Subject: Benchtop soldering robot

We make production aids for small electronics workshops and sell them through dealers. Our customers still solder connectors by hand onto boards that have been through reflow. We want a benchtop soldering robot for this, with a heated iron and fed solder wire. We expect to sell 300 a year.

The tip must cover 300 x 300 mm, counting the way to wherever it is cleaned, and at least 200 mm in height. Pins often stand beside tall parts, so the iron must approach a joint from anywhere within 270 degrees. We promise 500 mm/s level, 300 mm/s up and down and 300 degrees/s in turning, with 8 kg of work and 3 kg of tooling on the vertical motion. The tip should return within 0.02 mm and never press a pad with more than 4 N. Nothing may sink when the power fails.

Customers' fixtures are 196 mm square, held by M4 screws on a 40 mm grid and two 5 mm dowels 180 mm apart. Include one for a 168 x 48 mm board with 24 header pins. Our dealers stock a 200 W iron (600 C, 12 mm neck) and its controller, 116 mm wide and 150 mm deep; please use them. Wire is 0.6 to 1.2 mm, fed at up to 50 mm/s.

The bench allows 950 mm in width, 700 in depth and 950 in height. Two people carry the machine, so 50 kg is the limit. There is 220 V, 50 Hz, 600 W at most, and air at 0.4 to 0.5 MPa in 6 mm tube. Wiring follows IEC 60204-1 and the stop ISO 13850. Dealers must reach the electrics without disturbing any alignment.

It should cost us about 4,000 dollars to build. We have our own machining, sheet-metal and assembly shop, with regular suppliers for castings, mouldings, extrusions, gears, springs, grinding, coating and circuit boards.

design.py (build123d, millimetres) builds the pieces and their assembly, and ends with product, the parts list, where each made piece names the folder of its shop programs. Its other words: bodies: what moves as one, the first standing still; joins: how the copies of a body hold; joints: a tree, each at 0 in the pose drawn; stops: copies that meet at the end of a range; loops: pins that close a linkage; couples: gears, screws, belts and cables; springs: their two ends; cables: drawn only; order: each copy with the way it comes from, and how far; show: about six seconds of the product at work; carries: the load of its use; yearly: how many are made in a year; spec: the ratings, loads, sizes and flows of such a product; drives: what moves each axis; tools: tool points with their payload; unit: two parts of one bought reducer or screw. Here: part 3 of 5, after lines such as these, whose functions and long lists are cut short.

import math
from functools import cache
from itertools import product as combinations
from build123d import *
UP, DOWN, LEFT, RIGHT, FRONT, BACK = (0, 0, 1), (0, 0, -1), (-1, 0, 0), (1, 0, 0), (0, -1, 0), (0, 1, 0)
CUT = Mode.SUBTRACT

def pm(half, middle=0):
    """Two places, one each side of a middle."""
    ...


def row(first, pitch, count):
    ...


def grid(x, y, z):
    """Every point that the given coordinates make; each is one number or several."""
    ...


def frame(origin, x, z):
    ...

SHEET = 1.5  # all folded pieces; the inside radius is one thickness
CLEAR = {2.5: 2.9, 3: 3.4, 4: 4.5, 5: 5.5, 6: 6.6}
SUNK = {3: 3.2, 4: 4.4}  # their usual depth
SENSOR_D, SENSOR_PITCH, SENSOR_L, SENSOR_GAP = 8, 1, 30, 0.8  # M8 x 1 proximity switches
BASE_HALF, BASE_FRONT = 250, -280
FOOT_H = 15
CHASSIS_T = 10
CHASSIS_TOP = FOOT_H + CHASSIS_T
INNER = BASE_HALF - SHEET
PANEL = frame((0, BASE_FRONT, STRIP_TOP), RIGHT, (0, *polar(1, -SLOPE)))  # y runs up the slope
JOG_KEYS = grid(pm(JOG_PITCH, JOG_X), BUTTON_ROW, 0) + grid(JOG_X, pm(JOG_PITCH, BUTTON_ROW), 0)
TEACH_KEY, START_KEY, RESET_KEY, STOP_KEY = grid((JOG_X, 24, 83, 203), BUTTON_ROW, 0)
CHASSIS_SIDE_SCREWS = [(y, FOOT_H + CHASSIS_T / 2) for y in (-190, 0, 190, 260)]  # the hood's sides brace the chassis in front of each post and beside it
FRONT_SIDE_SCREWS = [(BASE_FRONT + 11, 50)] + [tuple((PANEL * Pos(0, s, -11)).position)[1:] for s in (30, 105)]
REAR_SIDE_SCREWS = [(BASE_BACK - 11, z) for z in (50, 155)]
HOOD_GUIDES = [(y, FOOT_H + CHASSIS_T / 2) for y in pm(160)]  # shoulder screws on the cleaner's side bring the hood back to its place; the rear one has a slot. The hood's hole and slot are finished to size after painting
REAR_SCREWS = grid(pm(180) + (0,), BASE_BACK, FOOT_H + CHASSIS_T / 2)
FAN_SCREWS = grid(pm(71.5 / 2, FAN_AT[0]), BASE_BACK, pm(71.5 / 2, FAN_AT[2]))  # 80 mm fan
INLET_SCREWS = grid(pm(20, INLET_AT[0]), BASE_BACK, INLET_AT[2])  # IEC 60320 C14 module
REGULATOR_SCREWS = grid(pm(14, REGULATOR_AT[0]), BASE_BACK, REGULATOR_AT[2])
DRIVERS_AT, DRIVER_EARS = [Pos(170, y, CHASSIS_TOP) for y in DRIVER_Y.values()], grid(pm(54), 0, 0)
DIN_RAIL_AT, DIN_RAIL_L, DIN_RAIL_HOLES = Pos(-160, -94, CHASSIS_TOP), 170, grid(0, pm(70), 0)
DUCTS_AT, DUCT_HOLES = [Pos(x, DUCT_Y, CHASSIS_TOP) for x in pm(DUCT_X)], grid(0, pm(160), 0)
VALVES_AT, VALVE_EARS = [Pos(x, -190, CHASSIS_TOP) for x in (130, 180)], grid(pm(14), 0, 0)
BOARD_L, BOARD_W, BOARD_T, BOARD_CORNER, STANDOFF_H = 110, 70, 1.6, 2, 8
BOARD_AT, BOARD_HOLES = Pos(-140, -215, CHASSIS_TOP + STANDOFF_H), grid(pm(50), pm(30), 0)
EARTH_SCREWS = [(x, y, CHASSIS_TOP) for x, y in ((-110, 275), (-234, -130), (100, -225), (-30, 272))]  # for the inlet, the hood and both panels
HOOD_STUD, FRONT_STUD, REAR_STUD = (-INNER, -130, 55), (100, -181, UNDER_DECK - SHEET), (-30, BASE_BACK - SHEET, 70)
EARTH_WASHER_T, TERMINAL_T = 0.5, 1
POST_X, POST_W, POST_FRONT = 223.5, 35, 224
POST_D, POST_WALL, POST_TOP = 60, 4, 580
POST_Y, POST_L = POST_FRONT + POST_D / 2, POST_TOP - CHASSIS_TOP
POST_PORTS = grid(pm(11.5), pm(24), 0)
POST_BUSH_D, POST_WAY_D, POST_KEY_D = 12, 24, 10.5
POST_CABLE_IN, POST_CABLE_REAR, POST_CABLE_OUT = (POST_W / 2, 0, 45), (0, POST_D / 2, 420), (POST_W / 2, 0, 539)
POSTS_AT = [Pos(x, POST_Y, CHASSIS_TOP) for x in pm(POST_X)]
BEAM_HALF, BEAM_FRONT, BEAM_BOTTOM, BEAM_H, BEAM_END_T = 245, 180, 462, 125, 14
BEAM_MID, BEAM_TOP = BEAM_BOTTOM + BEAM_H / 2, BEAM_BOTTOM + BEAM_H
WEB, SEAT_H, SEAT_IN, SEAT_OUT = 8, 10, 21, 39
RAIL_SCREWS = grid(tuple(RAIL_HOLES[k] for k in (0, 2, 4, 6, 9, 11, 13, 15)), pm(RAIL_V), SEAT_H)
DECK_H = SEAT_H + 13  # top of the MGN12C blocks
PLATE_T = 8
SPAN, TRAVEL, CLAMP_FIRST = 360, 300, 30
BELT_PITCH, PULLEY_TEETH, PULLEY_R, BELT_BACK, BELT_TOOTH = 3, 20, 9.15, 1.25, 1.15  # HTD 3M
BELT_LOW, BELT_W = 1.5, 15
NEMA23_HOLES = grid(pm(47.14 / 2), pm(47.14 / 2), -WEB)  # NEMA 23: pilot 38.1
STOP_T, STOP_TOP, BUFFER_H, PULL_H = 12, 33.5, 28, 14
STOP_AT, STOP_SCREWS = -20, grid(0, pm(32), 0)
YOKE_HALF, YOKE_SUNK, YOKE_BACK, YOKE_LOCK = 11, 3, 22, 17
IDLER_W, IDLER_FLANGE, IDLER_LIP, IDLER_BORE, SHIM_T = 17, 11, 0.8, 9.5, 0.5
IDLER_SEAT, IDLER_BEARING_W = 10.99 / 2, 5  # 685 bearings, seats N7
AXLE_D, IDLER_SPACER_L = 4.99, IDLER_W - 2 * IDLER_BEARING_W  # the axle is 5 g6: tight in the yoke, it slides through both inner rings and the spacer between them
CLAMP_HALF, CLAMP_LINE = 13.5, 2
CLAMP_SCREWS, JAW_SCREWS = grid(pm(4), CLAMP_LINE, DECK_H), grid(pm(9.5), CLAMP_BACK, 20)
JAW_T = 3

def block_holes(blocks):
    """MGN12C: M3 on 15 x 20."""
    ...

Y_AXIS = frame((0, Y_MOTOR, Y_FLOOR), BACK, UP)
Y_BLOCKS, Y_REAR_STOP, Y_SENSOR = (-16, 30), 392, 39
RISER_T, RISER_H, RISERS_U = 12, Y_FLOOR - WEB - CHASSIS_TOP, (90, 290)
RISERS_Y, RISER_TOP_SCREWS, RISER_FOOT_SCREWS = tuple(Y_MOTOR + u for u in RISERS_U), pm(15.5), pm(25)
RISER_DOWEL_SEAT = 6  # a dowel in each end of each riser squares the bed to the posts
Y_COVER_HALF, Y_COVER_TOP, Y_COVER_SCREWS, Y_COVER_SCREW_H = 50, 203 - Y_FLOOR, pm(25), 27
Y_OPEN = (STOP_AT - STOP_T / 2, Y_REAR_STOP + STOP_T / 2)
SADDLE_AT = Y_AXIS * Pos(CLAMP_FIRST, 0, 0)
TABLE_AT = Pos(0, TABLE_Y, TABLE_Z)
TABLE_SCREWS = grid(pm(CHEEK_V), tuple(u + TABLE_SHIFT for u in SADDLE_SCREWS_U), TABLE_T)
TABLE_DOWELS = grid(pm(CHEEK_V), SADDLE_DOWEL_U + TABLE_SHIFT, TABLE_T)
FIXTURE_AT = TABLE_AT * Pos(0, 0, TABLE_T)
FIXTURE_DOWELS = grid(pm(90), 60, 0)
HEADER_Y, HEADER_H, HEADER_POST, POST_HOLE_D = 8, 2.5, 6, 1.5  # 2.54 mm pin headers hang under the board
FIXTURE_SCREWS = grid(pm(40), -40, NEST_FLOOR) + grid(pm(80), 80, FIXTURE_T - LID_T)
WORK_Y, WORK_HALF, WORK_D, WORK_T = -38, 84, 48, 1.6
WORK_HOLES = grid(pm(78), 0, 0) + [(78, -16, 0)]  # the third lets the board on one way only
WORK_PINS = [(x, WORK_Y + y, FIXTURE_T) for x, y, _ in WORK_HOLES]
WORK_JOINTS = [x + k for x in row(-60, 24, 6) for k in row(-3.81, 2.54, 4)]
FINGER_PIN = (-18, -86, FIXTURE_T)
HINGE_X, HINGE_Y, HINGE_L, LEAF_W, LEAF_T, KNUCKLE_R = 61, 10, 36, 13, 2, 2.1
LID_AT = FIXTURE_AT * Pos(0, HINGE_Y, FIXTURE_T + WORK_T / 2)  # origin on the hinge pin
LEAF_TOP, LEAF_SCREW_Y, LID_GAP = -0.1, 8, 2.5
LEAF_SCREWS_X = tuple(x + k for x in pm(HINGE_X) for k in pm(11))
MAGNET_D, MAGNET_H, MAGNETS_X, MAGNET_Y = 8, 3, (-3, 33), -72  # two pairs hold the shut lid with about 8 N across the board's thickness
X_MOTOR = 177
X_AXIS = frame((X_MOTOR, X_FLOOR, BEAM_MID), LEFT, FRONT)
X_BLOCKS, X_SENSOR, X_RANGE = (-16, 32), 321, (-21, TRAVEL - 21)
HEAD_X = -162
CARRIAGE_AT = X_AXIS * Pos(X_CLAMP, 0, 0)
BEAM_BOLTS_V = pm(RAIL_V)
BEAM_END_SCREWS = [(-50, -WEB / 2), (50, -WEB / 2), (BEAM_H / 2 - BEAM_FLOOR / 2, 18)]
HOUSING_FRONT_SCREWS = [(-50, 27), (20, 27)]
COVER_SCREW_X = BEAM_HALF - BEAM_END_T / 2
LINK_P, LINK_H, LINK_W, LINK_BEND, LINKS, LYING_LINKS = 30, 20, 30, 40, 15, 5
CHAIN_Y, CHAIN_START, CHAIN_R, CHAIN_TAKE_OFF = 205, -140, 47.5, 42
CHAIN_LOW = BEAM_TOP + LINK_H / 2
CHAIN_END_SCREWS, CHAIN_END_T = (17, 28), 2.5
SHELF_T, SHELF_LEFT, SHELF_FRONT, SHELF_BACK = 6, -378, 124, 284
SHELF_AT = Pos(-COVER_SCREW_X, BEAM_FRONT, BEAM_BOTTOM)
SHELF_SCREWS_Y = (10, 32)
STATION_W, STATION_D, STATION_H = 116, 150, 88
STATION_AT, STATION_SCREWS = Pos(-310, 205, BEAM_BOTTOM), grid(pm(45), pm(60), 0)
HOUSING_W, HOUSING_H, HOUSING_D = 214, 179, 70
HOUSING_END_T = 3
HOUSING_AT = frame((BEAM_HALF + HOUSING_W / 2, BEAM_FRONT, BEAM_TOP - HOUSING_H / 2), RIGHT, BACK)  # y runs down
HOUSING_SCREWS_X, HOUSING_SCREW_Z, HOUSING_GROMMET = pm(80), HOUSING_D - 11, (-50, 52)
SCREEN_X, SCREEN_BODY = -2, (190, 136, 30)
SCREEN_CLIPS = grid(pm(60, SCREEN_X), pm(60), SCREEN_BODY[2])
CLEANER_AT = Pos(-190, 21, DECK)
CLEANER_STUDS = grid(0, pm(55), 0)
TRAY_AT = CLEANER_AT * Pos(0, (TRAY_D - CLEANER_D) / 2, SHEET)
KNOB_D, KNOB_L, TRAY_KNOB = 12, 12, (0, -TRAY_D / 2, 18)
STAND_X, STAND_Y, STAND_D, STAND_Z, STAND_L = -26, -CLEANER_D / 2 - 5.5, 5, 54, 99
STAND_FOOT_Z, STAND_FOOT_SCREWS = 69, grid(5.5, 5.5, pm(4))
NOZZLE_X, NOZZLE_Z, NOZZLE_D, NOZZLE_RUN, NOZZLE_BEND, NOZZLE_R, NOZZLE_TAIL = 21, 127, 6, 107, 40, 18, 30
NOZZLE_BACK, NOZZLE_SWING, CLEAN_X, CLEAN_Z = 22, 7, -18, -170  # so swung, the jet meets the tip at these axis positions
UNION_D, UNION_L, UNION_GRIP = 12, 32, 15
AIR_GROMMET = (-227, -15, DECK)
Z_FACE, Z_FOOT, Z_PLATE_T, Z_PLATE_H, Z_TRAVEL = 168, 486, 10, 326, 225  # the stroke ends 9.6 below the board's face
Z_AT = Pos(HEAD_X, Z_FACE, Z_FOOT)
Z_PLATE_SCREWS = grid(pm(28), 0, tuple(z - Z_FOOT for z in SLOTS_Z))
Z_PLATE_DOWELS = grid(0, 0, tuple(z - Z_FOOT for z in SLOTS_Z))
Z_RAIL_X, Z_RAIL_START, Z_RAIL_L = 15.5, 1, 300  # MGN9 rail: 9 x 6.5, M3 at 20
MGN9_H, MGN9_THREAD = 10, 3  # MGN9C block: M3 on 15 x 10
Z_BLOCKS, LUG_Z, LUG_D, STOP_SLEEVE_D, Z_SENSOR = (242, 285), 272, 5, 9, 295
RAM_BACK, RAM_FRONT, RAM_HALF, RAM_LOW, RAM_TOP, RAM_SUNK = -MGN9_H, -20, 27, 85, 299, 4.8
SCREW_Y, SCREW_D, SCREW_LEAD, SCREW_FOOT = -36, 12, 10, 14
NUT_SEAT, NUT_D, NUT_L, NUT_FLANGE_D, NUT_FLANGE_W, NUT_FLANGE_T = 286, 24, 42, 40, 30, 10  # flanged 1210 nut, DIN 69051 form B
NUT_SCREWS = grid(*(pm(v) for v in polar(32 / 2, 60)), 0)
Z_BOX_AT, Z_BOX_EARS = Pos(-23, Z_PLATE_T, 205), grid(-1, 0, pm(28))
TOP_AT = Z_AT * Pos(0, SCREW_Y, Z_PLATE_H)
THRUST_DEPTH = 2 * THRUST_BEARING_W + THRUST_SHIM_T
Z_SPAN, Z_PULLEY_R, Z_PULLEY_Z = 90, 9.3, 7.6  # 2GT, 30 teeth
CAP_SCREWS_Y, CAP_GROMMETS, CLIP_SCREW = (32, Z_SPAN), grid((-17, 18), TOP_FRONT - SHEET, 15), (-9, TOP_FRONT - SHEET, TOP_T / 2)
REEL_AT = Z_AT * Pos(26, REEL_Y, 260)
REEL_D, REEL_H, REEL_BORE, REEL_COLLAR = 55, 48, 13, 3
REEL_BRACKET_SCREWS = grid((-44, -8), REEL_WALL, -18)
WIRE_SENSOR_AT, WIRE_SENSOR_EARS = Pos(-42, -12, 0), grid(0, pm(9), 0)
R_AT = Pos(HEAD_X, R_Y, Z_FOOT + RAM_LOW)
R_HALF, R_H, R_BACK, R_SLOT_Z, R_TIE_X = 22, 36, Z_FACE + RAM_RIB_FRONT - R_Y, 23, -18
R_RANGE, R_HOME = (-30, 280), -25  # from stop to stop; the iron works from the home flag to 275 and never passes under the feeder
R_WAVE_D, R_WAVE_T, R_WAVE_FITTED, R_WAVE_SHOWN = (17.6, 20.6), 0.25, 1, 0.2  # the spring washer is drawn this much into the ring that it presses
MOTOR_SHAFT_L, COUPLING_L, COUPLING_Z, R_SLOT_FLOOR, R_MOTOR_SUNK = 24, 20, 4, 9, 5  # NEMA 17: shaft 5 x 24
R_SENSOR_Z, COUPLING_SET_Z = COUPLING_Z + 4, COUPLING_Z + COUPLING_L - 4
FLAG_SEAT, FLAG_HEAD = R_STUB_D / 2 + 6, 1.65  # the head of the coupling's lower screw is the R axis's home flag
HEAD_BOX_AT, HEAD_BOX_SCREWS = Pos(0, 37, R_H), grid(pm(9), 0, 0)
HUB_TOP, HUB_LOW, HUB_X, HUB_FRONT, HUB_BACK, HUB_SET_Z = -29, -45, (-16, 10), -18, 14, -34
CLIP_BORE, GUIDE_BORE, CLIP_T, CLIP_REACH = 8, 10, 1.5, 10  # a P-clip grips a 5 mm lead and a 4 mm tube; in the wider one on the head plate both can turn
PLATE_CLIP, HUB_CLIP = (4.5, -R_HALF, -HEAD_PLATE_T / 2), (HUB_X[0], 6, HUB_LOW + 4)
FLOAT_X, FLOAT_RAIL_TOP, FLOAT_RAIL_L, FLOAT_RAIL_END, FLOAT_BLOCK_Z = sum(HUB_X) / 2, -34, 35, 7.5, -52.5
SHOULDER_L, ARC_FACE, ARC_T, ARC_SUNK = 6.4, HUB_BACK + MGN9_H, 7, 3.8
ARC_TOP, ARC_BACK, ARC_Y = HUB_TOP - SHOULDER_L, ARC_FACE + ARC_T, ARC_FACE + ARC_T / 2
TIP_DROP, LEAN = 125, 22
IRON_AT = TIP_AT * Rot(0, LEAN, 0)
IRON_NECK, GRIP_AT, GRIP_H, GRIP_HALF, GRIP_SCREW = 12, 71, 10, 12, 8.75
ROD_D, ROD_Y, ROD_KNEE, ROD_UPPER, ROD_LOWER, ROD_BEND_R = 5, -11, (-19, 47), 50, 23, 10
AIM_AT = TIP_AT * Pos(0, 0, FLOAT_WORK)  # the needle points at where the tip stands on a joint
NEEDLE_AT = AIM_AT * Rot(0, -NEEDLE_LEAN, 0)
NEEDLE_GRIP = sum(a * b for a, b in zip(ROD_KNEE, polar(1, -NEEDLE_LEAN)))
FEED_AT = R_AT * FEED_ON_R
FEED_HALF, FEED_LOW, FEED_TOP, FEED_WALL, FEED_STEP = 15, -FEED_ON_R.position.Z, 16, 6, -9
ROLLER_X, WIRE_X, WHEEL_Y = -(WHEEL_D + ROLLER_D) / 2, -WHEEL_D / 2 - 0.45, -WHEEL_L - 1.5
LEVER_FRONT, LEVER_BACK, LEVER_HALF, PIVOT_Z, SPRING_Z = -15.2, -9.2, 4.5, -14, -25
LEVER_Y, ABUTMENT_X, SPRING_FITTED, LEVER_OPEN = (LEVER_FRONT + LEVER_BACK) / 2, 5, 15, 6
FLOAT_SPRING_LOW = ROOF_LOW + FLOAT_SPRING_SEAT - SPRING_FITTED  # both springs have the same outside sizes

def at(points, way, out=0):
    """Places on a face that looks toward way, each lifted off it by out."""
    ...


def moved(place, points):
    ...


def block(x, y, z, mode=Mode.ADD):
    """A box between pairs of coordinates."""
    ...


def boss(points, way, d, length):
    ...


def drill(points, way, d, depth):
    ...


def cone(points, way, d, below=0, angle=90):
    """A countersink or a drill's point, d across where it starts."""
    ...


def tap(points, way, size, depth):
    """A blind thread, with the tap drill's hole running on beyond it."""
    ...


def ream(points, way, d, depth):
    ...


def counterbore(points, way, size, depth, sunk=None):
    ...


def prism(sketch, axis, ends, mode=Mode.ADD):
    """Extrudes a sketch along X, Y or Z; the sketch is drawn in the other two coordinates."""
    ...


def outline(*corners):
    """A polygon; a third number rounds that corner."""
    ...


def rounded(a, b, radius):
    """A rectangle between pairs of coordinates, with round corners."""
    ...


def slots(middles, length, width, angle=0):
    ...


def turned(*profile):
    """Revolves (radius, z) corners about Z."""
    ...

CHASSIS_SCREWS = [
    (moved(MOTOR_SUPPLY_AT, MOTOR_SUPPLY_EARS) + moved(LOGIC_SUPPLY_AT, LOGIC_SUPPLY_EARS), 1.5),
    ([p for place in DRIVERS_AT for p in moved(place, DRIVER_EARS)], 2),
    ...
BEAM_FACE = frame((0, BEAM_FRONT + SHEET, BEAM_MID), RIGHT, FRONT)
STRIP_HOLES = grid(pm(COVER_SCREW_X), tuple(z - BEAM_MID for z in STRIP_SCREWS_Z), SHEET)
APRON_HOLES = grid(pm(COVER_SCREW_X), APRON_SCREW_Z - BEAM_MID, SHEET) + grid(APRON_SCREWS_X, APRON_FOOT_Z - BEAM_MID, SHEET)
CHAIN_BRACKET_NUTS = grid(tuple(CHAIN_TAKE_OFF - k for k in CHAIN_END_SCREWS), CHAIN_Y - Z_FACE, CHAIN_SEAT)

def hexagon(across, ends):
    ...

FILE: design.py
def make_ring(bore, outside, width):
    with BuildPart() as part:
        Cylinder(outside / 2, width, align=(Align.CENTER, Align.CENTER, Align.MIN))
        Hole(bore / 2)
    return part.part


def make_bearing(bore, outside, width):
    """Inner and outer ring."""
    split = round(bore + 0.32 * (outside - bore), 1)
    return make_ring(bore, split, width), make_ring(split + 0.6, outside, width)


def make_panel_nut(d):
    with BuildPart() as part:
        prism(*hexagon(d + 3, (0, 3)))
        drill([(0, 0, 0)], DOWN, d, 3)
    return part.part


def make_standoff():
    with BuildPart() as part:
        prism(*hexagon(5.5, (0, STANDOFF_H)))
        boss([(0, 0, 0)], DOWN, 3, 6)
        drill([(0, 0, STANDOFF_H)], UP, 3, 6)
    return part.part


def make_grommet(hole, bore, wall, fingers=None):
    """The wall's outer face is z = 0. A snap bush holds by two fingers of this width, a grommet all round."""
    r = hole / 2
    with BuildPart() as part:
        turned((bore / 2, 1.5), (r + 1.3, 1.5, 0.6), (r + 1.3, 0), (r, 0), (r, -wall), (r + 0.8, -wall), (r, -wall - 1.5), (bore / 2, -wall - 1.5))
        for side in (-1, 1) if fingers else ():
            block(pm(r, side * (r + fingers / 2)), pm(hole), (-wall - 1.5, -wall), CUT)
    return part.part


def make_blanking_plug():
    with BuildPart() as part:
        add(make_grommet(POST_WAY_D, POST_WAY_D - 3, POST_WALL))
        boss([(0, 0, 0)], UP, POST_WAY_D, 1.5)
    return part.part


def make_union():
    """Origin on the end of the tube that it holds."""
    r, bore, stop = UNION_D / 2, NOZZLE_D / 2, 2 * UNION_GRIP - UNION_L
    with BuildPart() as part:
        turned((bore, UNION_GRIP), (r, UNION_GRIP, 1), (r, stop - UNION_GRIP, 1), (bore, stop - UNION_GRIP), (bore, stop), (bore - 1, stop), (bore - 1, 0), (bore, 0))
    return part.part


def make_rubber_mount(d, height, stud, stud_l):
    with BuildPart() as part:
        turned((0, -stud_l), (stud / 2, -stud_l), (stud / 2, 0), (d / 2, 0), (d / 2, height, d / 20), (0, height))
    return part.part


def make_shoulder_screw():
    top = SHOULDER_L + 3
    with BuildPart() as part:
        turned((0, -5), (1.5, -5), (1.5, 0), (1.98, 0), (1.98, SHOULDER_L), (3.5, SHOULDER_L), (3.5, top), (0, top))
        prism(*hexagon(2, (top - 1.9, top)), CUT)
    return part.part


def make_wave_washer():
    """Three waves; origin on the ring that it presses."""
    (inner, outer), rise = R_WAVE_D, R_WAVE_FITTED + R_WAVE_SHOWN - R_WAVE_T
    section = Plane.XZ * Pos((inner + outer) / 4, R_WAVE_T / 2 - R_WAVE_SHOWN) * Rectangle((outer - inner) / 2, R_WAVE_T)
    with BuildPart() as part:
        for first in row(0, 120, 3):
            loft([Rot(0, 0, first + a) * Pos(0, 0, rise * high) * section for a, high in zip(row(0, 15, 9), (0, 0, 0.5, 1, 1, 1, 0.5, 0, 0))], ruled=True)
    return part.part


def make_magnet():
    with BuildPart() as part:
        boss([(0, 0, 0)], UP, MAGNET_D, MAGNET_H)
    return part.part


def make_knob():
    r = KNOB_D / 2
    with BuildPart() as part:
        turned((0, 0), (r - 2, 0), (r - 2, KNOB_L / 3), (r, KNOB_L * 2 / 3, 1), (r, KNOB_L, 2), (0, KNOB_L))
        drill([(0, 0, 0)], DOWN, 4, 8)
    return part.part


# ================================================================ Bought: motion
def make_rail(w, h, length, pitch, sunk, end=10):
    with BuildPart() as part:
        block((0, length), pm(w / 2), (0, h))
        for k in pm(1):
            block((0, length), (k * w / 2, k * (w / 2 - 0.8)), (h - 3, h - 1.5), CUT)
        holes = grid(row(end, pitch, int((length - 2 * end) / pitch) + 1), 0, h)
        drill(holes, UP, 3.5, h)
        drill(holes, UP, 6, sunk)
    return part.part


def make_rail_block(w, h, length, wide, low, high, holes, thread):
    with BuildPart() as part:
        block(pm(length / 2 - 5), pm(wide / 2), (low, high))
        block(pm(length / 2), pm(wide / 2 - 0.3), (low + 0.2, high - 0.4))  # end caps with wipers
        block(pm(length / 2), pm(w / 2 + 0.04), (0, h + 0.04), CUT)
        for k in pm(1):
            block(pm(length / 2), (k * (w / 2 + 0.04), k * (w / 2 - 0.76)), (h - 2.96, h - 1.54))
        tap(holes, UP, 3, thread)
    return part.part


MGN12_HOLES, MGN9_HOLES = grid(pm(7.5), pm(10), DECK_H - SEAT_H), grid(pm(5), pm(7.5), MGN9_H)
MGN12_THREAD = 3.5


def motor_body(size, corner, ends):
    a, b = size / 2, size / 2 - corner
    prism(outline((a, -b), (a, b), (b, a), (-b, a), (-a, b), (-a, -b), (-b, -a), (b, -a)), "Z", ends)


def make_motor_57():
    """NEMA 23; origin on the flange's face, shaft toward +z."""
    with BuildPart() as part:
        motor_body(56.4, 5, (-56, -5))
        for x, y, _ in NEMA23_HOLES:
            block(pm(5, x), pm(5, y), (-56, -5), CUT)
        prism(rounded(pm(28.2), pm(28.2), 4), "Z", (-5, 0))
        boss([(0, 0, 0)], UP, 38.1, 1.6)
        drill([(x, y, 0) for x, y, _ in NEMA23_HOLES], UP, 5, 5)
        drill([(0, 0, 1.6)], UP, 8.2, 42)
        block(pm(8), (-34, -28), (-53, -43))  # plug
    return part.part


def make_small_motor(size, length, holes, thread):
    """NEMA 17 and NEMA 11; origin on the face, shaft toward +z."""
    with BuildPart() as part:
        motor_body(size, size / 10, (-length, 0))
        boss([(0, 0, 0)], UP, 22, 2)
        drill(grid(holes, holes, 0), UP, thread, 5)
        drill([(0, 0, 2)], UP, 5.2, 27)
    return part.part


def make_motor_end(length, plug):
    """The rear bell or the brake of a 42 mm motor, with its plug on the -x side."""
    with BuildPart() as part:
        motor_body(42, 3, (-length, 0))
        block((-28, -21), plug, (-12, -2))
    return part.part


def make_motor_shaft(d, length, inside):
    with BuildPart() as part:
        boss([(0, 0, -inside)], UP, d, inside + length)
        block((d / 2 - 0.5, d), pm(d), (2.5, length), CUT)
    return part.part


def pulley_section(teeth, radius, tooth):
    base, tip = (k * math.pi * radius / teeth for k in (0.72, 0.48))
    with BuildSketch() as toothed:
        Circle(radius)
        with PolarLocations(0, teeth):
            Polygon((radius - tooth - 0.12, -tip), (radius + 0.1, -base - 0.03), (radius + 0.1, base + 0.03), (radius - tooth - 0.12, tip), align=None, mode=CUT)
    return toothed.sketch


def make_pulley(teeth, radius, tooth, bore, hub, width):
    """Origin under the hub; the set screw comes from +x."""
    section = pulley_section(teeth, radius, tooth)
    with BuildPart() as part:
        boss([(0, 0, 0)], UP, 16, hub)
        boss(grid(0, 0, (hub, hub + 1 + width)), UP, 22, 1)
        prism(section, "Z", (hub + 1, hub + 1 + width))
        drill([(0, 0, 0)], DOWN, bore, hub + width + 2)
        drill([(8, 0, hub / 2)], RIGHT, 3, 8)
    return part.part


def make_idler():
    """Toothed like the pulley; it runs on two 685 bearings."""
    section = pulley_section(PULLEY_TEETH, PULLEY_R, BELT_TOOTH)
    with BuildPart() as part:
        prism(section, "Z", (0, IDLER_W))
        boss(grid(0, 0, (0, IDLER_W - IDLER_LIP)), UP, 2 * IDLER_FLANGE, IDLER_LIP)
        drill([(0, 0, 0)], DOWN, IDLER_BORE, IDLER_W)
        for z, way in ((0, DOWN), (IDLER_W, UP)):
            ream([(0, 0, z)], way, 2 * IDLER_SEAT, IDLER_BEARING_W)
    return part.part


def make_belt(span, pitch, teeth, radius, tooth, back, width):
    """Closed round two wheels of so many teeth, at the origin and at x = span."""
    run, wrap = span / pitch, teeth / 2

    def along(k, r):
        side, k = divmod(k % (2 * (run + wrap)), run + wrap)
        turn = max(k - run, 0) / wrap * math.pi
        x, y = min(k, run) * pitch + r * math.sin(turn), r * math.cos(turn)
        return (span - x, -y) if side else (x, y)

    flanks = ((-0.3, 0), (-0.18, tooth), (0.18, tooth), (0.3, 0))
    with BuildSketch() as band:
        with Locations((span / 2, 0)):
            SlotCenterToCenter(span, 2 * (radius + back))
        Polygon(*[along(k + s, radius - high) for k in range(round(2 * (run + wrap))) for s, high in flanks][::-1], align=None, mode=CUT)
    with BuildPart() as part:
        prism(band.sketch, "Z", (0, width))
    return part.part


def make_ball_screw():
    foot, r = SCREW_FOOT - Z_PLATE_H, SCREW_D / 2
    with BuildPart() as part:
        turned((0, foot), (r - 1, foot), (r, foot + 1), (r, -THRUST_DEPTH), (4, -THRUST_DEPTH), (4, 7.3), (2.5, 7.3), (2.5, 22), (0, 22))
        block((2, 3), pm(3), (7.6, 22), CUT)
    return part.part


def make_ball_nut():
    with BuildPart() as part:
        boss([(0, 0, 0)], UP, NUT_FLANGE_D, NUT_FLANGE_T)
        block(pm(NUT_FLANGE_D / 2), pm(NUT_FLANGE_W / 2), (0, NUT_FLANGE_T), Mode.INTERSECT)
        boss([(0, 0, 0)], DOWN, NUT_D, NUT_L - NUT_FLANGE_T)
        drill([(0, 0, NUT_FLANGE_T)], UP, SCREW_D + 0.1, NUT_L)
        drill(NUT_SCREWS, DOWN, CLEAR[4], NUT_FLANGE_T)
    return part.part


def make_locknut():
    with BuildPart() as part:
        turned((4, 0), (5.75, 0), (5.75, 1.5), (8, 1.5), (8, 6.8), (4, 6.8))
        for k in pm(1):
            block((k * 6.5, k * 8), pm(1.5), (1.5, 6.8), CUT)
    return part.part


FLAG_TURN = Rot(0, 0, -R_HOME)


def make_coupling():
    with BuildPart() as part:
        turned((3, 0), (8, 0), (8, 8), (6.5, 8), (6.5, 12), (8, 12), (8, COUPLING_L), (2.5, COUPLING_L), (2.5, 12), (3, 12))
        drill([(0, -8, COUPLING_SET_Z - COUPLING_Z)], FRONT, 3, 8)
        with Locations(FLAG_TURN):
            drill([(8, 0, 4)], RIGHT, 3, 8)
    return part.part


def make_sensor():
    """Origin in the sensing face."""
    with BuildPart() as part:
        boss([(0, 0, 0)], DOWN, SENSOR_D, SENSOR_L)
    return part.part


def chain_walls(first, last):
    """Side walls between two ends: a pin end at 0, a hole end at LINK_P, or a plain one."""
    h, out, lean = LINK_H / 2, LINK_W / 2, LINK_H / 2 * math.tan(math.radians(LINK_BEND / 2))
    left = [(0.05 + lean, h), (0.05, 0), (0.05, -h)] if first == 0 else [(first, h), (first, -h)]
    right = [(last - 0.05, -h), (last - 0.05, 0), (last - 0.05 - lean, h)] if last == LINK_P else [(last, -h), (last, h)]
    for k, way in ((1, BACK), (-1, FRONT)):
        prism(outline(*left, *right), "Y", sorted((k * (out - 4), k * out)))
        if first == 0:
            drill([(0, k * out, 0)], way, 15.6, 2.1)
            boss([(0, k * (out - 4), 0)], way, 15, 1.9)
            boss([(0, k * (out - 4), 0)], way, 5, 4)
        if last == LINK_P:
            drill([(last, k * (out - 1.9), 0)], way, 15.6, 2.1)
            boss([(last, k * (out - 1.9), 0)], way, 15, 1.9)
            drill([(last, k * out, 0)], way, 5.4, 2)


def make_chain_link():
    with BuildPart() as part:
        chain_walls(0, LINK_P)
        for k in pm(1):
            block(pm(6, LINK_P / 2), pm(LINK_W / 2 - 4), (k * LINK_H / 2, k * (LINK_H / 2 - 2)))
    return part.part


def make_chain_foot():
    """The fixed end; its holes lie at LINK_P."""
    with BuildPart() as part:
        chain_walls(LINK_P - 34, LINK_P)
        block((LINK_P - 34, LINK_P - 10), pm(LINK_W / 2 - 4), (-LINK_H / 2, CHAIN_END_T - LINK_H / 2))
        drill(grid(tuple(LINK_P - k for k in CHAIN_END_SCREWS), 0, -LINK_H / 2), DOWN, CLEAR[3], CHAIN_END_T)
    return part.part


def make_chain_head():
    """The moving end; it rides upside down."""
    with BuildPart() as part:
        chain_walls(0, 34)
        block((10, 34), pm(LINK_W / 2 - 4), (LINK_H / 2 - CHAIN_END_T, LINK_H / 2))
        drill(grid(CHAIN_END_SCREWS, 0, LINK_H / 2), UP, CLEAR[3], CHAIN_END_T)
    return part.part


# ================================================================ Bought: soldering
IRON_L, IRON_GAS = 116, (0, -12, 100)
OUTLET_AT, OUTLET_L = Pos(0, 0, IRON_L - 6) * Rot(0, 0, 45) * Rot(90, 0, 0), 11  # the lead leaves the handle's end sideways, and so stays under the head plate


def make_iron_tip():
    with BuildPart() as part:
        turned((0, 0), (0.5, 0), (2.25, 9), (2.25, 18), (0, 18))
    return part.part


def make_iron_heater():
    """Sleeve and retaining nut."""
    with BuildPart() as part:
        turned((0, 18), (3, 18), (4, 20), (4, 54), (5.2, 55), (5.9, 57), (5.9, 65), (0, 65))
    return part.part


def make_iron_handle():
    r = IRON_NECK / 2
    with BuildPart() as part:
        turned((0, 65), (r, 65), (r, 78), (5, 80), (5, 86), (7.5, 104), (7.5, IRON_L - 2), (5.5, IRON_L), (0, IRON_L))
        boss([IRON_GAS], BACK, 5, 8)
        with Locations(OUTLET_AT):
            Cylinder(3.5, OUTLET_L, align=(Align.CENTER, Align.CENTER, Align.MIN))
    return part.part


def make_reel():
    r, bore = REEL_D / 2, REEL_BORE / 2
    with BuildPart() as part:
        turned((bore, 0), (r, 0), (r, 4), (r - 4, 4), (r - 4, REEL_H - 4), (r, REEL_H - 4), (r, REEL_H), (bore, REEL_H))
    return part.part


def make_wire_sensor():
    """A ring sensor: the wire runs through it into the guide tube."""
    with BuildPart() as part:
        prism(rounded(pm(6), pm(13), 2), "Z", (0, 30))
        drill([(6, 0, 22)], RIGHT, 4.1, 12)
        drill(WIRE_SENSOR_EARS, DOWN, 3, 7)
    return part.part


def make_station():
    """The iron's temperature controller."""
    w, front = STATION_W / 2, -STATION_D / 2
    with BuildSketch() as face:
        with BuildLine():
            Polyline((-38, STATION_H), (3 - w, STATION_H), (-w, 0), (w, 0), (w - 3, STATION_H), (38, STATION_H))
            ThreePointArc((38, STATION_H), (0, STATION_H + 7), (-38, STATION_H))
        make_face()
        fillet([v for v in face.vertices() if v.Y > 1 and abs(v.X) > 40], 5)
    with BuildPart() as part:
        prism(face.sketch, "Y", pm(STATION_D / 2))
        prism(rounded(pm(w - 7), (9, STATION_H - 6), 4), "Y", (front, front + 1), CUT)
        boss([STATION_PLUG], BACK, 18, 21)
        drill(STATION_SCREWS, DOWN, 4, 7)
    return part.part


STATION_PLUG, STATION_FACE, STATION_KEYS_X = (31, -STATION_D / 2 - 20, 23), 1 - STATION_D / 2, row(-15, 14, 3)


def make_pad(w, h, t):
    """A key, switch or window that stands on a face looking toward -y."""
    with BuildPart() as part:
        prism(rounded(pm(w / 2), pm(h / 2), 1), "Y", (-t, 0))
    return part.part


def make_work_board():
    with BuildPart() as part:
        prism(rounded(pm(WORK_HALF), pm(WORK_D / 2), 1), "Z", (0, WORK_T))
        drill(WORK_HOLES, DOWN, 3.1, WORK_T)
        for x in WORK_JOINTS[::4]:
            block((x - 1.27, x + 8.89), pm(1.27, HEADER_Y), (-HEADER_H, 0))
        boss([(x, HEADER_Y, WORK_T + 1.5) for x in WORK_JOINTS], DOWN, 0.8, 1.5 + WORK_T + HEADER_H + HEADER_POST)
    return part.part


def make_hinge_leaf(side):
    """Origin on the pin; the front leaf (-1) has the outer knuckles and the pin, the rear one (1) the middle knuckle."""
    half, third, under = HINGE_L / 2, HINGE_L / 6, LEAF_TOP - LEAF_T
    with BuildPart() as part:
        prism(rounded(pm(half), sorted((side * (KNUCKLE_R + 0.2), side * LEAF_W)), 1), "Z", (under, LEAF_TOP))
        for a, b in ([(0.1 - third, third - 0.1)] if side > 0 else [(1 - half, -third), (third, half - 1)]):
            boss([(a, 0, 0)], RIGHT, 2 * KNUCKLE_R, b - a)
            block((a, b), (0, side * 3), (under, LEAF_TOP))
        if side > 0:
            drill([(half, 0, 0)], RIGHT, 2.1, HINGE_L)
        else:
            boss([(-third, 0, 0)], RIGHT, 2, 2 * third)
        screws = grid(pm(11), side * LEAF_SCREW_Y, LEAF_TOP)
        drill(screws, UP, CLEAR[3], LEAF_T)
        cone(screws, UP, 6.72)
    return part.part


# ================================================================ Bought: electrics and air
def make_button(d, bezel, depth):
    """Origin on the panel's face."""
    with BuildPart() as part:
        turned((0, -depth), (d / 2, -depth), (d / 2, 0), (bezel / 2, 0), (bezel / 2, 7, 1), (0.38 * bezel, 7), (0.38 * bezel, 3), (0, 3))
    return part.part


def make_button_cap(bezel):
    r = 0.38 * bezel - 0.1
    with BuildPart() as part:
        turned((0, 3), (r, 3), (r, 9, 1.2), (0, 9))
    return part.part


def make_mushroom():
    with BuildPart() as part:
        turned((0, 3), (11.3, 3), (11.3, 12), (20, 14), (20, 22, 4), (11, 25), (10, 24), (0, 24))
    return part.part


def make_screen():
    w, h, d = SCREEN_BODY
    with BuildPart() as part:
        prism(rounded(pm(100, SCREEN_X), pm(73), 3), "Z", (-5, 0))
        block(pm(77, SCREEN_X), pm(45, -4), (-5, -3.5), CUT)
        block(pm(w / 2, SCREEN_X), pm(h / 2), (0, d))
        drill(SCREEN_CLIPS, UP, 3, 8)
    return part.part


def make_screen_glass():
    with BuildPart() as part:
        Box(154, 90, 1)
    return part.part


def make_screen_clip():
    """Origin under its screw; the leg bears on the inside of the housing."""
    with BuildPart() as part:
        block(pm(6), (-5, 13), (0, 2))
        block(pm(6), (10, 13), (SHEET - SCREEN_BODY[2], 0))
        drill([(0, 0, 0)], DOWN, CLEAR[3], 2)
    return part.part


def ears(points, w, t, way):
    """A foot under a unit, reaching past its screws."""
    reach = max(abs(v) for p in points for v in p[:2]) + 5
    block(*((pm(reach), pm(w / 2)) if way == "X" else (pm(w / 2), pm(reach))), (0, t))
    drill(points, DOWN, CLEAR[4], t)


def make_supply(w, d, holes, terminals):
    with BuildPart() as part:
        block(pm(w / 2), pm(d / 2), (0, 30))
        ears(holes, 30, 1.5, "Y")
        block((w / 2, w / 2 + 7), terminals, (5, 21))
        prism(slots([(0, y) for y in row(-28, 8, 8)], w - 30, 4), "Z", (29, 30), CUT)
    return part.part


def make_driver():
    with BuildPart() as part:
        block(pm(48), (-15, 8), (0, 70))
        ears(DRIVER_EARS, 30, 2, "X")
        for x in row(-46, 13, 8):
            block((x, x + 1.5), (8, 15), (0, 70))
        block(pm(44), (-12, -2), (70, 80))
    return part.part


DIN_TOP = 7.5


def make_din_rail():
    """EN 60715, 35 x 7.5."""
    half = [(13.5, 0), (13.5, DIN_TOP - 1), (17.5, DIN_TOP - 1), (17.5, DIN_TOP), (12.5, DIN_TOP), (12.5, 1)]
    with BuildPart() as part:
        prism(outline(*half, *((-x, z) for x, z in half[::-1])), "Y", pm(DIN_RAIL_L / 2))
        drill(DIN_RAIL_HOLES, DOWN, CLEAR[4], 1)
    return part.part


def make_din_unit(w, d, h):
    """A PLC, relay or contactor that clips on the rail, with terminals along both sides."""
    with BuildPart() as part:
        block(pm(w / 2), pm(d / 2), (DIN_TOP - 3, h - 8))
        block(pm(w / 2 - 12), pm(d / 2), (h - 8, h))
        block(pm(17.5), pm(d / 2), (DIN_TOP - 1, DIN_TOP), CUT)
        block(pm(16.7), pm(d / 2), (0, DIN_TOP), CUT)
    return part.part


def make_duct():
    with BuildPart() as part:
        block(pm(15), pm(180), (0, 40))
        block(pm(13.5), pm(180), (1.5, 40), CUT)
        with Locations(*grid(0, row(-170, 20, 18), 23)):
            Box(30, 8, 34, mode=CUT)
        drill(DUCT_HOLES, DOWN, CLEAR[4], 1.5)
    return part.part

def make_valve():
    with BuildPart() as part:
        block(pm(9), (-15, 30), (0, 27))
        block(pm(8), (-40, -15), (3, 30))  # coil
        ears(VALVE_EARS, 14, 2, "X")
        boss(grid(0, (3, 20), 27), UP, 10, 8)  # push-in fittings: out, in
    return part.part


FAN_T = 25


def make_fan():
    """Origin on the inside of the rear panel, z into the base."""
    with BuildPart() as part:
        prism(rounded(pm(40), pm(40), 4), "Z", (0, FAN_T))
        drill([(0, 0, 0)], DOWN, 76, FAN_T)
        drill(grid(pm(71.5 / 2), pm(71.5 / 2), 0), DOWN, CLEAR[4], FAN_T)
        boss([(0, 0, 1)], UP, 32, 22)
        block(pm(39), pm(2), (1, 3))
        with Locations(*(Rot(0, 0, a) * Pos(25, 0, 14) * Rot(35, 0, 0) for a in row(0, 72, 5))):
            Box(22, 18, 1.2)
    return part.part


def make_inlet():
    """Origin on the outside of the rear panel, z outward."""
    with BuildPart() as part:
        prism(rounded(pm(25), pm(29), 4), "Z", (0, 3))
        prism(rounded(pm(13.7), pm(23.7), 2), "Z", (-40, 0))
        block(pm(10), pm(8, 11), (-12, 3), CUT)  # socket
        block(pm(8), pm(6, -12), (3, 6))  # switch over the fuse drawer
        drill(grid(pm(20), 0, 3), UP, CLEAR[3], 3)
    return part.part


def make_regulator():
    """Filter and regulator for a 6 mm tube; its outlet reaches through the panel."""
    with BuildPart() as part:
        block(pm(20), pm(18), (0, 36))
        boss([(0, 18, 18)], BACK, 28, 30)
        boss([(0, -18, 18)], FRONT, 30, 50)
        boss([(0, 0, 36)], UP, 26, 8)
        boss([(20, 0, 18)], RIGHT, 12, 12)
        boss([(0, 0, 0)], DOWN, 13, 14)
        drill(grid(pm(14), 0, 0), DOWN, 4, 8)
    return part.part


def make_z_box():
    with BuildPart() as part:
        block(pm(7), (0, 48), pm(24))
        block((-6, 4), (0, 2), pm(32))
        drill(Z_BOX_EARS, FRONT, CLEAR[3], 2)
    return part.part


def make_head_box():
    with BuildPart() as part:
        prism(rounded(pm(18), pm(11), 2), "Z", (0, 22))
        counterbore(moved(Pos(0, 0, 22), HEAD_BOX_SCREWS), UP, 3, 22, 18)
    return part.part


def make_ring_terminal():
    with BuildPart() as part:
        add(make_ring(4.3, 9, TERMINAL_T))
        block((-16, -4), pm(2), (0, TERMINAL_T))
        block((-16, -9), pm(2), (0, 4))
    return part.part


def clip_eye(bore):
    return CLIP_REACH, -bore / 2 - CLIP_T


def make_cable_clip(bore):
    """Origin at its screw, on the face that carries it."""
    with BuildPart() as part:
        block((-4, CLIP_REACH - 1), (-CLIP_T, 0), pm(4))
        boss([(*clip_eye(bore), -4)], UP, bore + 2 * CLIP_T, 8)
        drill([(*clip_eye(bore), 4)], UP, bore, 8)
        drill([(0, 0, 0)], BACK, CLEAR[3], CLIP_T)
    return part.part


# ================================================================ Where things stand
def on(place, points, way, out=0):
    return [place * spot for spot in at(points, way, out)]


def both_sides(half, points, out=0):
    """Places on a left and a right face, each looking outward."""
    return [spot for k in pm(1) for spot in at([(k * half, y, z) for y, z in points], (k, 0, 0), out)]


def under(places, depth):
    """The same places from the far side of a wall."""
    return [p * Pos(0, 0, -depth) * Rot(180, 0, 0) for p in places]


def chain_pins(x):
    """The chain's pins (x, z) with the X axis at x: they lie on two levels and a half circle between them."""
    def solve(error, low, high):
        for _ in range(30):
            low, high = ((low + high) / 2, high) if error((low + high) / 2) < 0 else (low, (low + high) / 2)
        return low

    def pins(middle):
        def track(s):
            turn = min(max(s / CHAIN_R, 0), math.pi)
            return middle + min(s, 0) + CHAIN_R * math.sin(turn) - max(s - math.pi * CHAIN_R, 0), CHAIN_LOW + CHAIN_R * (1 - math.cos(turn))

        marks = [CHAIN_START - middle]
        for _ in range(LINKS):
            marks.append(solve(lambda s: math.dist(track(s), track(marks[-1])) - LINK_P, marks[-1], marks[-1] + 1.1 * LINK_P))
        return [track(s) for s in marks]

    return pins(solve(lambda middle: pins(middle)[-1][0] - (HEAD_X + CHAIN_TAKE_OFF + x), 0, 165))


def chain_headings(x):
    pins = chain_pins(x)
    return [abs(math.degrees(math.atan2(b[1] - a[1], b[0] - a[0]))) for a, b in zip(pins, pins[1:])]


def chain_bends(x):
    """The bend at the pin of each link that leaves the beam."""
    headings = chain_headings(x)
    return {k: headings[k - 1] - headings[k - 2] for k in range(LYING_LINKS + 1, LINKS + 1)}


PINS, BENDS = chain_pins(0), chain_bends(0)
LINKS_AT = [Pos(x, CHAIN_Y, z) * Rot(0, -heading, 0) for (x, z), heading in zip(PINS, chain_headings(0))]
CHAIN_FOOT_AT = Pos(CHAIN_START - LINK_P, CHAIN_Y, CHAIN_LOW)
CHAIN_HEAD_AT = Pos(PINS[-1][0], CHAIN_Y, PINS[-1][1]) * Rot(0, 180, 0)

AXES = (Y_AXIS, X_AXIS)
YOKES_AT = [axis * Pos(SPAN, 0, 0) for axis in AXES]
STOPS_AT = [Y_AXIS * Pos(STOP_AT, 0, 0), Y_AXIS * Pos(Y_REAR_STOP, 0, 0), X_AXIS * Pos(STOP_AT, 0, 0)]
BEAM_ENDS_AT = [X_AXIS * Pos(u, 0, 0) for u in pm(COVER_SCREW_X, X_MOTOR)]  # right, left
PULLEY_LOW = BELT_LOW - 7.2
Z_RAILS_AT = [Z_AT * frame((x, 0, Z_RAIL_START), UP, FRONT) for x in pm(Z_RAIL_X)]
Z_MOTOR_AT = TOP_AT * Pos(0, Z_SPAN, 0)
R_MOTOR_AT = R_AT * frame((0, 0, R_H), FRONT, DOWN)
FEED_MOTOR_AT = FEED_AT * frame((0, FEED_WALL, 0), RIGHT, FRONT)
LEVER_AT = FEED_AT * Pos(ROLLER_X, 0, 0)
SPRING_AT = LEVER_AT * frame((LEVER_HALF - 1.5, LEVER_Y, SPRING_Z), BACK, RIGHT)
GRIP_PLACE, NEEDLE_BLOCK_AT = IRON_AT * Pos(0, 0, GRIP_AT), NEEDLE_AT * Pos(0, 0, NEEDLE_GRIP)
ROD_AT = AIM_AT * Pos(ROD_KNEE[0], ROD_Y, ROD_KNEE[1]) * Rot(0, LEAN + 180, 0) * Pos(0, 0, -ROD_UPPER)
FLOAT_RAIL_AT = R_AT * frame((FLOAT_X, HUB_BACK, FLOAT_RAIL_TOP), DOWN, BACK)
FLOAT_SPRING_AT = R_AT * Pos(FLOAT_X, ARC_Y, FLOAT_SPRING_LOW)
CLIPS_AT = [TOP_AT * Pos(CLIP_SCREW), R_AT * Pos(PLATE_CLIP), R_AT * Pos(HUB_CLIP) * Rot(0, 0, -90)]
STAND_FOOT_AT = CLEANER_AT * Pos(STAND_X, STAND_Y, STAND_FOOT_Z)
NOZZLE_CLAMP_AT = CLEANER_AT * Pos(STAND_X, STAND_Y, NOZZLE_Z) * Rot(0, 0, -NOZZLE_SWING)
NOZZLE_AT = NOZZLE_CLAMP_AT * frame((NOZZLE_X, -NOZZLE_BACK, 0), DOWN, BACK)
SCREEN_BACK_AT = HOUSING_AT * Pos(0, 0, HOUSING_D)
SENSORS_AT = [Y_AXIS * Pos(Y_SENSOR, CLAMP_LINE, BELT_LOW - SENSOR_GAP), X_AXIS * Pos(X_SENSOR, CLAMP_LINE, BELT_LOW - SENSOR_GAP),
              Z_AT * frame((0, RAM_BACK + SENSOR_GAP, Z_SENSOR), RIGHT, FRONT), R_AT * frame((FLAG_SEAT + FLAG_HEAD + SENSOR_GAP, 0, R_SENSOR_Z), BACK, LEFT)]
SENSOR_NUTS_AT = [under([place], depth)[0] for place, depth in zip(SENSORS_AT, (
    WEB + BELT_LOW - SENSOR_GAP, WEB + BELT_LOW - SENSOR_GAP, Z_PLATE_T - RAM_BACK - SENSOR_GAP, R_HALF - FLAG_SEAT - FLAG_HEAD - SENSOR_GAP))]
BUFFERS_AT = [*(on(place, [(k * STOP_T / 2, 0, BUFFER_H)], (k, 0, 0))[0] for place, k in zip(STOPS_AT, (1, -1, 1))),
              *on(BEAM_ENDS_AT[1], [(-BEAM_END_T / 2, 0, BUFFER_H)], LEFT)]
GROMMETS_AT = [*at([AIR_GROMMET], UP), *on(SCREEN_BACK_AT, [(*HOUSING_GROMMET, 0)], UP), *on(TOP_AT, CAP_GROMMETS, FRONT)]
POST_WAYS_AT = [spot for post, k in zip(POSTS_AT, (1, -1)) for spot in on(post, [(k * x, y, z) for x, y, z in (POST_CABLE_IN, POST_CABLE_OUT)], (k, 0, 0))]
EARTH_STUDS_AT = at([HOOD_STUD], RIGHT) + at([FRONT_STUD], DOWN) + at([REAR_STUD], FRONT)
HOOD_GUIDES_AT = at([(-BASE_HALF, y, z) for y, z in HOOD_GUIDES], LEFT, -SHOULDER_L)
EARTH_POINTS_AT = [frame(p, x, UP) for p, x in zip(EARTH_SCREWS, (BACK, BACK, RIGHT, RIGHT))] + EARTH_STUDS_AT
TERMINALS_AT = [p * Pos(0, 0, EARTH_WASHER_T) for p in EARTH_POINTS_AT]
SMALL_KEYS_AT, LARGE_KEYS_AT = on(PANEL, JOG_KEYS + [TEACH_KEY], UP), on(PANEL, [START_KEY, RESET_KEY, STOP_KEY], UP)
PLC_AT, RELAY_AT, CONTACTOR_AT = (DIN_RAIL_AT * Pos(0, y, 0) for y in (-33, 30.5, 63))
HOUSING_SCREWS = on(HOUSING_AT, grid(HOUSING_SCREWS_X, HOUSING_H / 2, HOUSING_SCREW_Z), BACK) + on(HOUSING_AT, grid(HOUSING_SCREWS_X, -HOUSING_H / 2, HOUSING_SCREW_Z), FRONT)
CHAIN_HEAD_SCREWS = on(Z_AT, CHAIN_BRACKET_NUTS, UP, CHAIN_END_T)
REEL_SCREWS = on(REEL_AT, REEL_BRACKET_SCREWS, BACK, SHEET)


def belt_axis_fasteners(name, axis, carriage, body, blocks, stops):
    return {
        f"{name} rail screw": ("ISO4762 M3x10", "frame", on(axis, RAIL_SCREWS, UP, 3.5)),
        f"{name} motor screw": ("ISO4762 M4x12", "frame", on(axis, NEMA23_HOLES, DOWN, 5)),
        f"{name} pulley screw": ("ISO4026 M3x4", f"{name.lower()} motor", on(axis, [(7.5, 0, PULLEY_LOW + 3)], RIGHT)),
        f"{name} stop screw": ("ISO4762 M4x25", "frame", [p for u in stops for p in on(axis * Pos(u, 0, -WEB), STOP_SCREWS, DOWN)]),
        f"{name} idler axle": (f"ISO2338 {AXLE_D}x24", "frame", on(axis, [(SPAN, 0, -YOKE_SUNK)], UP)),
        f"{name} yoke screw": ("ISO4762 M4x12", "frame", on(axis, [(SPAN + YOKE_LOCK, 0, -WEB)], DOWN)),
        f"{name} block screw": ("ISO4762 M3x8", body, on(carriage, block_holes(blocks), UP, -SUNK[3])),
        f"{name} clamp screw": ("ISO4762 M3x10", body, on(carriage, CLAMP_SCREWS, UP, PLATE_T - SUNK[3])),
        f"{name} jaw screw": ("ISO7380 M3x8", body, on(carriage, JAW_SCREWS, BACK, JAW_T)),
    }


# Name: designation, body, places. Set screws and all screws on moving links are fitted with medium threadlocker.
FASTENERS = {
    **belt_axis_fasteners("Y", Y_AXIS, SADDLE_AT, "table", Y_BLOCKS, (STOP_AT, Y_REAR_STOP)),
    **belt_axis_fasteners("X", X_AXIS, CARRIAGE_AT, "carriage", X_BLOCKS, (STOP_AT,)),
    "Y belt screw": ("ISO4762 M4x25", "frame", on(Y_AXIS, [(Y_OPEN[1], 0, PULL_H)], RIGHT)),
    "X belt screw": ("ISO4017 M4x45", "frame", on(BEAM_ENDS_AT[1], [(BEAM_END_T / 2, 0, PULL_H)], RIGHT)),
    "Bed screw": ("ISO4762 M4x12", "frame", on(Y_AXIS, grid(RISERS_U, RISER_TOP_SCREWS, 0), UP, -SUNK[4])),
    "Riser bolt": ("ISO4762 M6x20", "frame", at(grid(RISER_FOOT_SCREWS, RISERS_Y, FOOT_H), DOWN)),
    "Riser dowel": ("ISO2338 5x12", "frame", at(grid(0, RISERS_Y, CHASSIS_TOP), DOWN, -RISER_DOWEL_SEAT) + at(grid(0, RISERS_Y, CHASSIS_TOP + RISER_H), UP, -RISER_DOWEL_SEAT)),
    "Post bolt": ("ISO4762 M6x25", "frame", [p for post in POSTS_AT for p in on(post, POST_PORTS, DOWN, CHASSIS_T)]),
    "Post cap screw": ("ISO7380 M6x10", "frame", [p for post in POSTS_AT for p in on(post, POST_PORTS[::3], UP, POST_L + SHEET)]),
    "Chassis screw": ("ISO7380 M4x8", "frame", [p for points, foot in CHASSIS_SCREWS for p in at(points, UP, foot)]),
    "Board screw": ("ISO7380 M3x6", "frame", on(BOARD_AT, BOARD_HOLES, UP, BOARD_T)),
    "Front clinch nut": ("CLINCH M4", "frame", under(both_sides(INNER, FRONT_SIDE_SCREWS), SHEET)),
    "Rear clinch nut": ("CLINCH M4", "frame", under(both_sides(INNER, REAR_SIDE_SCREWS), SHEET)),
    "Front panel screw": ("ISO7380 M4x8", "frame", both_sides(BASE_HALF, FRONT_SIDE_SCREWS)),
    "Hood screw": ("ISO7380 M4x8", "frame", both_sides(BASE_HALF, CHASSIS_SIDE_SCREWS)),
    "Rear panel screw": ("ISO7380 M4x8", "frame", at(REAR_SCREWS, BACK) + both_sides(BASE_HALF, REAR_SIDE_SCREWS)),
    "Earth stud": ("STUD M4x10", "frame", [p * Pos(0, 0, -SHEET) for p in EARTH_STUDS_AT]),
    "Earth nut": ("ISO4032 M4", "frame", [p * Pos(0, 0, EARTH_WASHER_T + TERMINAL_T) for p in EARTH_STUDS_AT]),
    "Fan screw": ("ISO7380 M4x30", "frame", at(FAN_SCREWS, BACK)),
    "Fan nut": ("ISO4032 M4", "frame", at(FAN_SCREWS, FRONT, SHEET + FAN_T)),
    "Regulator screw": ("ISO7380 M4x8", "frame", under(at(REGULATOR_SCREWS, BACK), SHEET)),
    "Inlet clinch nut": ("CLINCH M3", "frame", under(at(INLET_SCREWS, BACK), SHEET)),
    "Inlet screw": ("ISO7380 M3x8", "frame", at(INLET_SCREWS, BACK, 3)),
    "Y cover screw": ("ISO7380 M4x8", "frame", [p for u, way in zip(Y_OPEN, (LEFT, RIGHT)) for p in on(Y_AXIS, grid(u, Y_COVER_SCREWS, Y_COVER_SCREW_H), way, SHEET)]),
    "Table dowel": ("ISO2338 5x16", "table", on(TABLE_AT, TABLE_DOWELS, DOWN, 0.5)),
    "Table screw": ("ISO10642 M4x16", "table", on(TABLE_AT, TABLE_SCREWS, UP, -0.02)),
    "Fixture dowel": ("ISO2338 5x12", "table", on(TABLE_AT, FIXTURE_DOWELS, UP)),
    "Fixture screw": ("ISO4762 M4x10", "table", on(FIXTURE_AT, [(x, y, 4.6) for x, y, _ in FIXTURE_SCREWS], UP)),
    "Board pin": ("ISO8745 3x12", "table", on(FIXTURE_AT, WORK_PINS, DOWN, -WORK_T) + on(FIXTURE_AT, [FINGER_PIN], DOWN, -5)),
    "Hinge screw": ("ISO10642 M3x8", "table", on(LID_AT, grid(LEAF_SCREWS_X, -LEAF_SCREW_Y, LEAF_TOP), UP)),
    "Lid screw": ("ISO10642 M3x6", "lid", on(LID_AT, grid(LEAF_SCREWS_X, LEAF_SCREW_Y, LEAF_TOP), UP)),
    "Cleaner stud": ("STUD M4x10", "frame", on(CLEANER_AT, CLEANER_STUDS, DOWN, -SHEET)),
    "Cleaner nut": ("ISO4032 M4", "frame", on(CLEANER_AT, CLEANER_STUDS, DOWN, SHEET)),
    "Knob screw": ("ISO7380 M4x8", "tray", on(TRAY_AT, [TRAY_KNOB], BACK, SHEET)),
    "Stand foot screw": ("ISO7380 M3x8", "frame", on(STAND_FOOT_AT, STAND_FOOT_SCREWS, BACK, SHEET)),
    "Stand screw": ("ISO4762 M4x12", "frame", on(STAND_FOOT_AT, [(0, 0, 0)], LEFT, STAND_D / 2 + 12)),
    "Nozzle screw": ("ISO4026 M4x6", "frame", on(NOZZLE_CLAMP_AT, [(0, 0, 0)], LEFT, STAND_D / 2 + 6) + on(NOZZLE_CLAMP_AT, [(NOZZLE_X, 0, 0)], RIGHT, NOZZLE_D / 2 + 6)),
    "Beam dowel": ("ISO2338 5x12", "frame", on(X_AXIS, grid(pm(POST_X, X_MOTOR), 0, 0), DOWN)),
    "Beam bolt": ("ISO4762 M6x16", "frame", on(X_AXIS, grid(pm(POST_X, X_MOTOR), BEAM_BOLTS_V, -WEB), DOWN, POST_WALL)),
    "Beam end screw": ("ISO7380 M4x25", "frame", on(BEAM_ENDS_AT[1], [(BEAM_END_T / 2, v, h) for v, h in BEAM_END_SCREWS], RIGHT)),
    "Housing screw": ("ISO7380 M4x25", "frame", on(BEAM_ENDS_AT[0], [(-BEAM_END_T / 2, v, h) for v, h in BEAM_END_SCREWS], LEFT, HOUSING_END_T)),
    "Housing front screw": ("ISO7380 M4x12", "frame", on(BEAM_ENDS_AT[0], [(-BEAM_END_T / 2, v, h) for v, h in HOUSING_FRONT_SCREWS], LEFT, HOUSING_END_T)),
    "Beam cover screw": ("ISO7380 M3x6", "frame", on(BEAM_FACE, STRIP_HOLES + APRON_HOLES, UP)),
    "Shelf screw": ("ISO4762 M5x16", "frame", on(SHELF_AT, grid(0, SHELF_SCREWS_Y, -SHELF_T), DOWN)),
    "Controller screw": ("ISO7380 M4x12", "frame", on(STATION_AT, STATION_SCREWS, DOWN, SHELF_T)),
    "Screen clip screw": ("ISO7380 M3x8", "frame", on(HOUSING_AT, SCREEN_CLIPS, UP, 2)),
    "Screen back clinch nut": ("CLINCH M3", "frame", under(HOUSING_SCREWS, 2 * SHEET)),
    "Screen back screw": ("ISO7380 M3x6", "frame", HOUSING_SCREWS),
    "Chain foot screw": ("ISO7380 M3x6", "frame", at(grid(tuple(CHAIN_START - k for k in CHAIN_END_SCREWS), CHAIN_Y, BEAM_TOP), UP, CHAIN_END_T)),
    "Z plate dowel": ("ISO2338 4x16", "carriage", on(Z_AT, Z_PLATE_DOWELS, BACK, 3)),
    "Z plate screw": ("ISO4762 M4x16", "carriage", on(Z_AT, Z_PLATE_SCREWS, FRONT, -SUNK[4])),
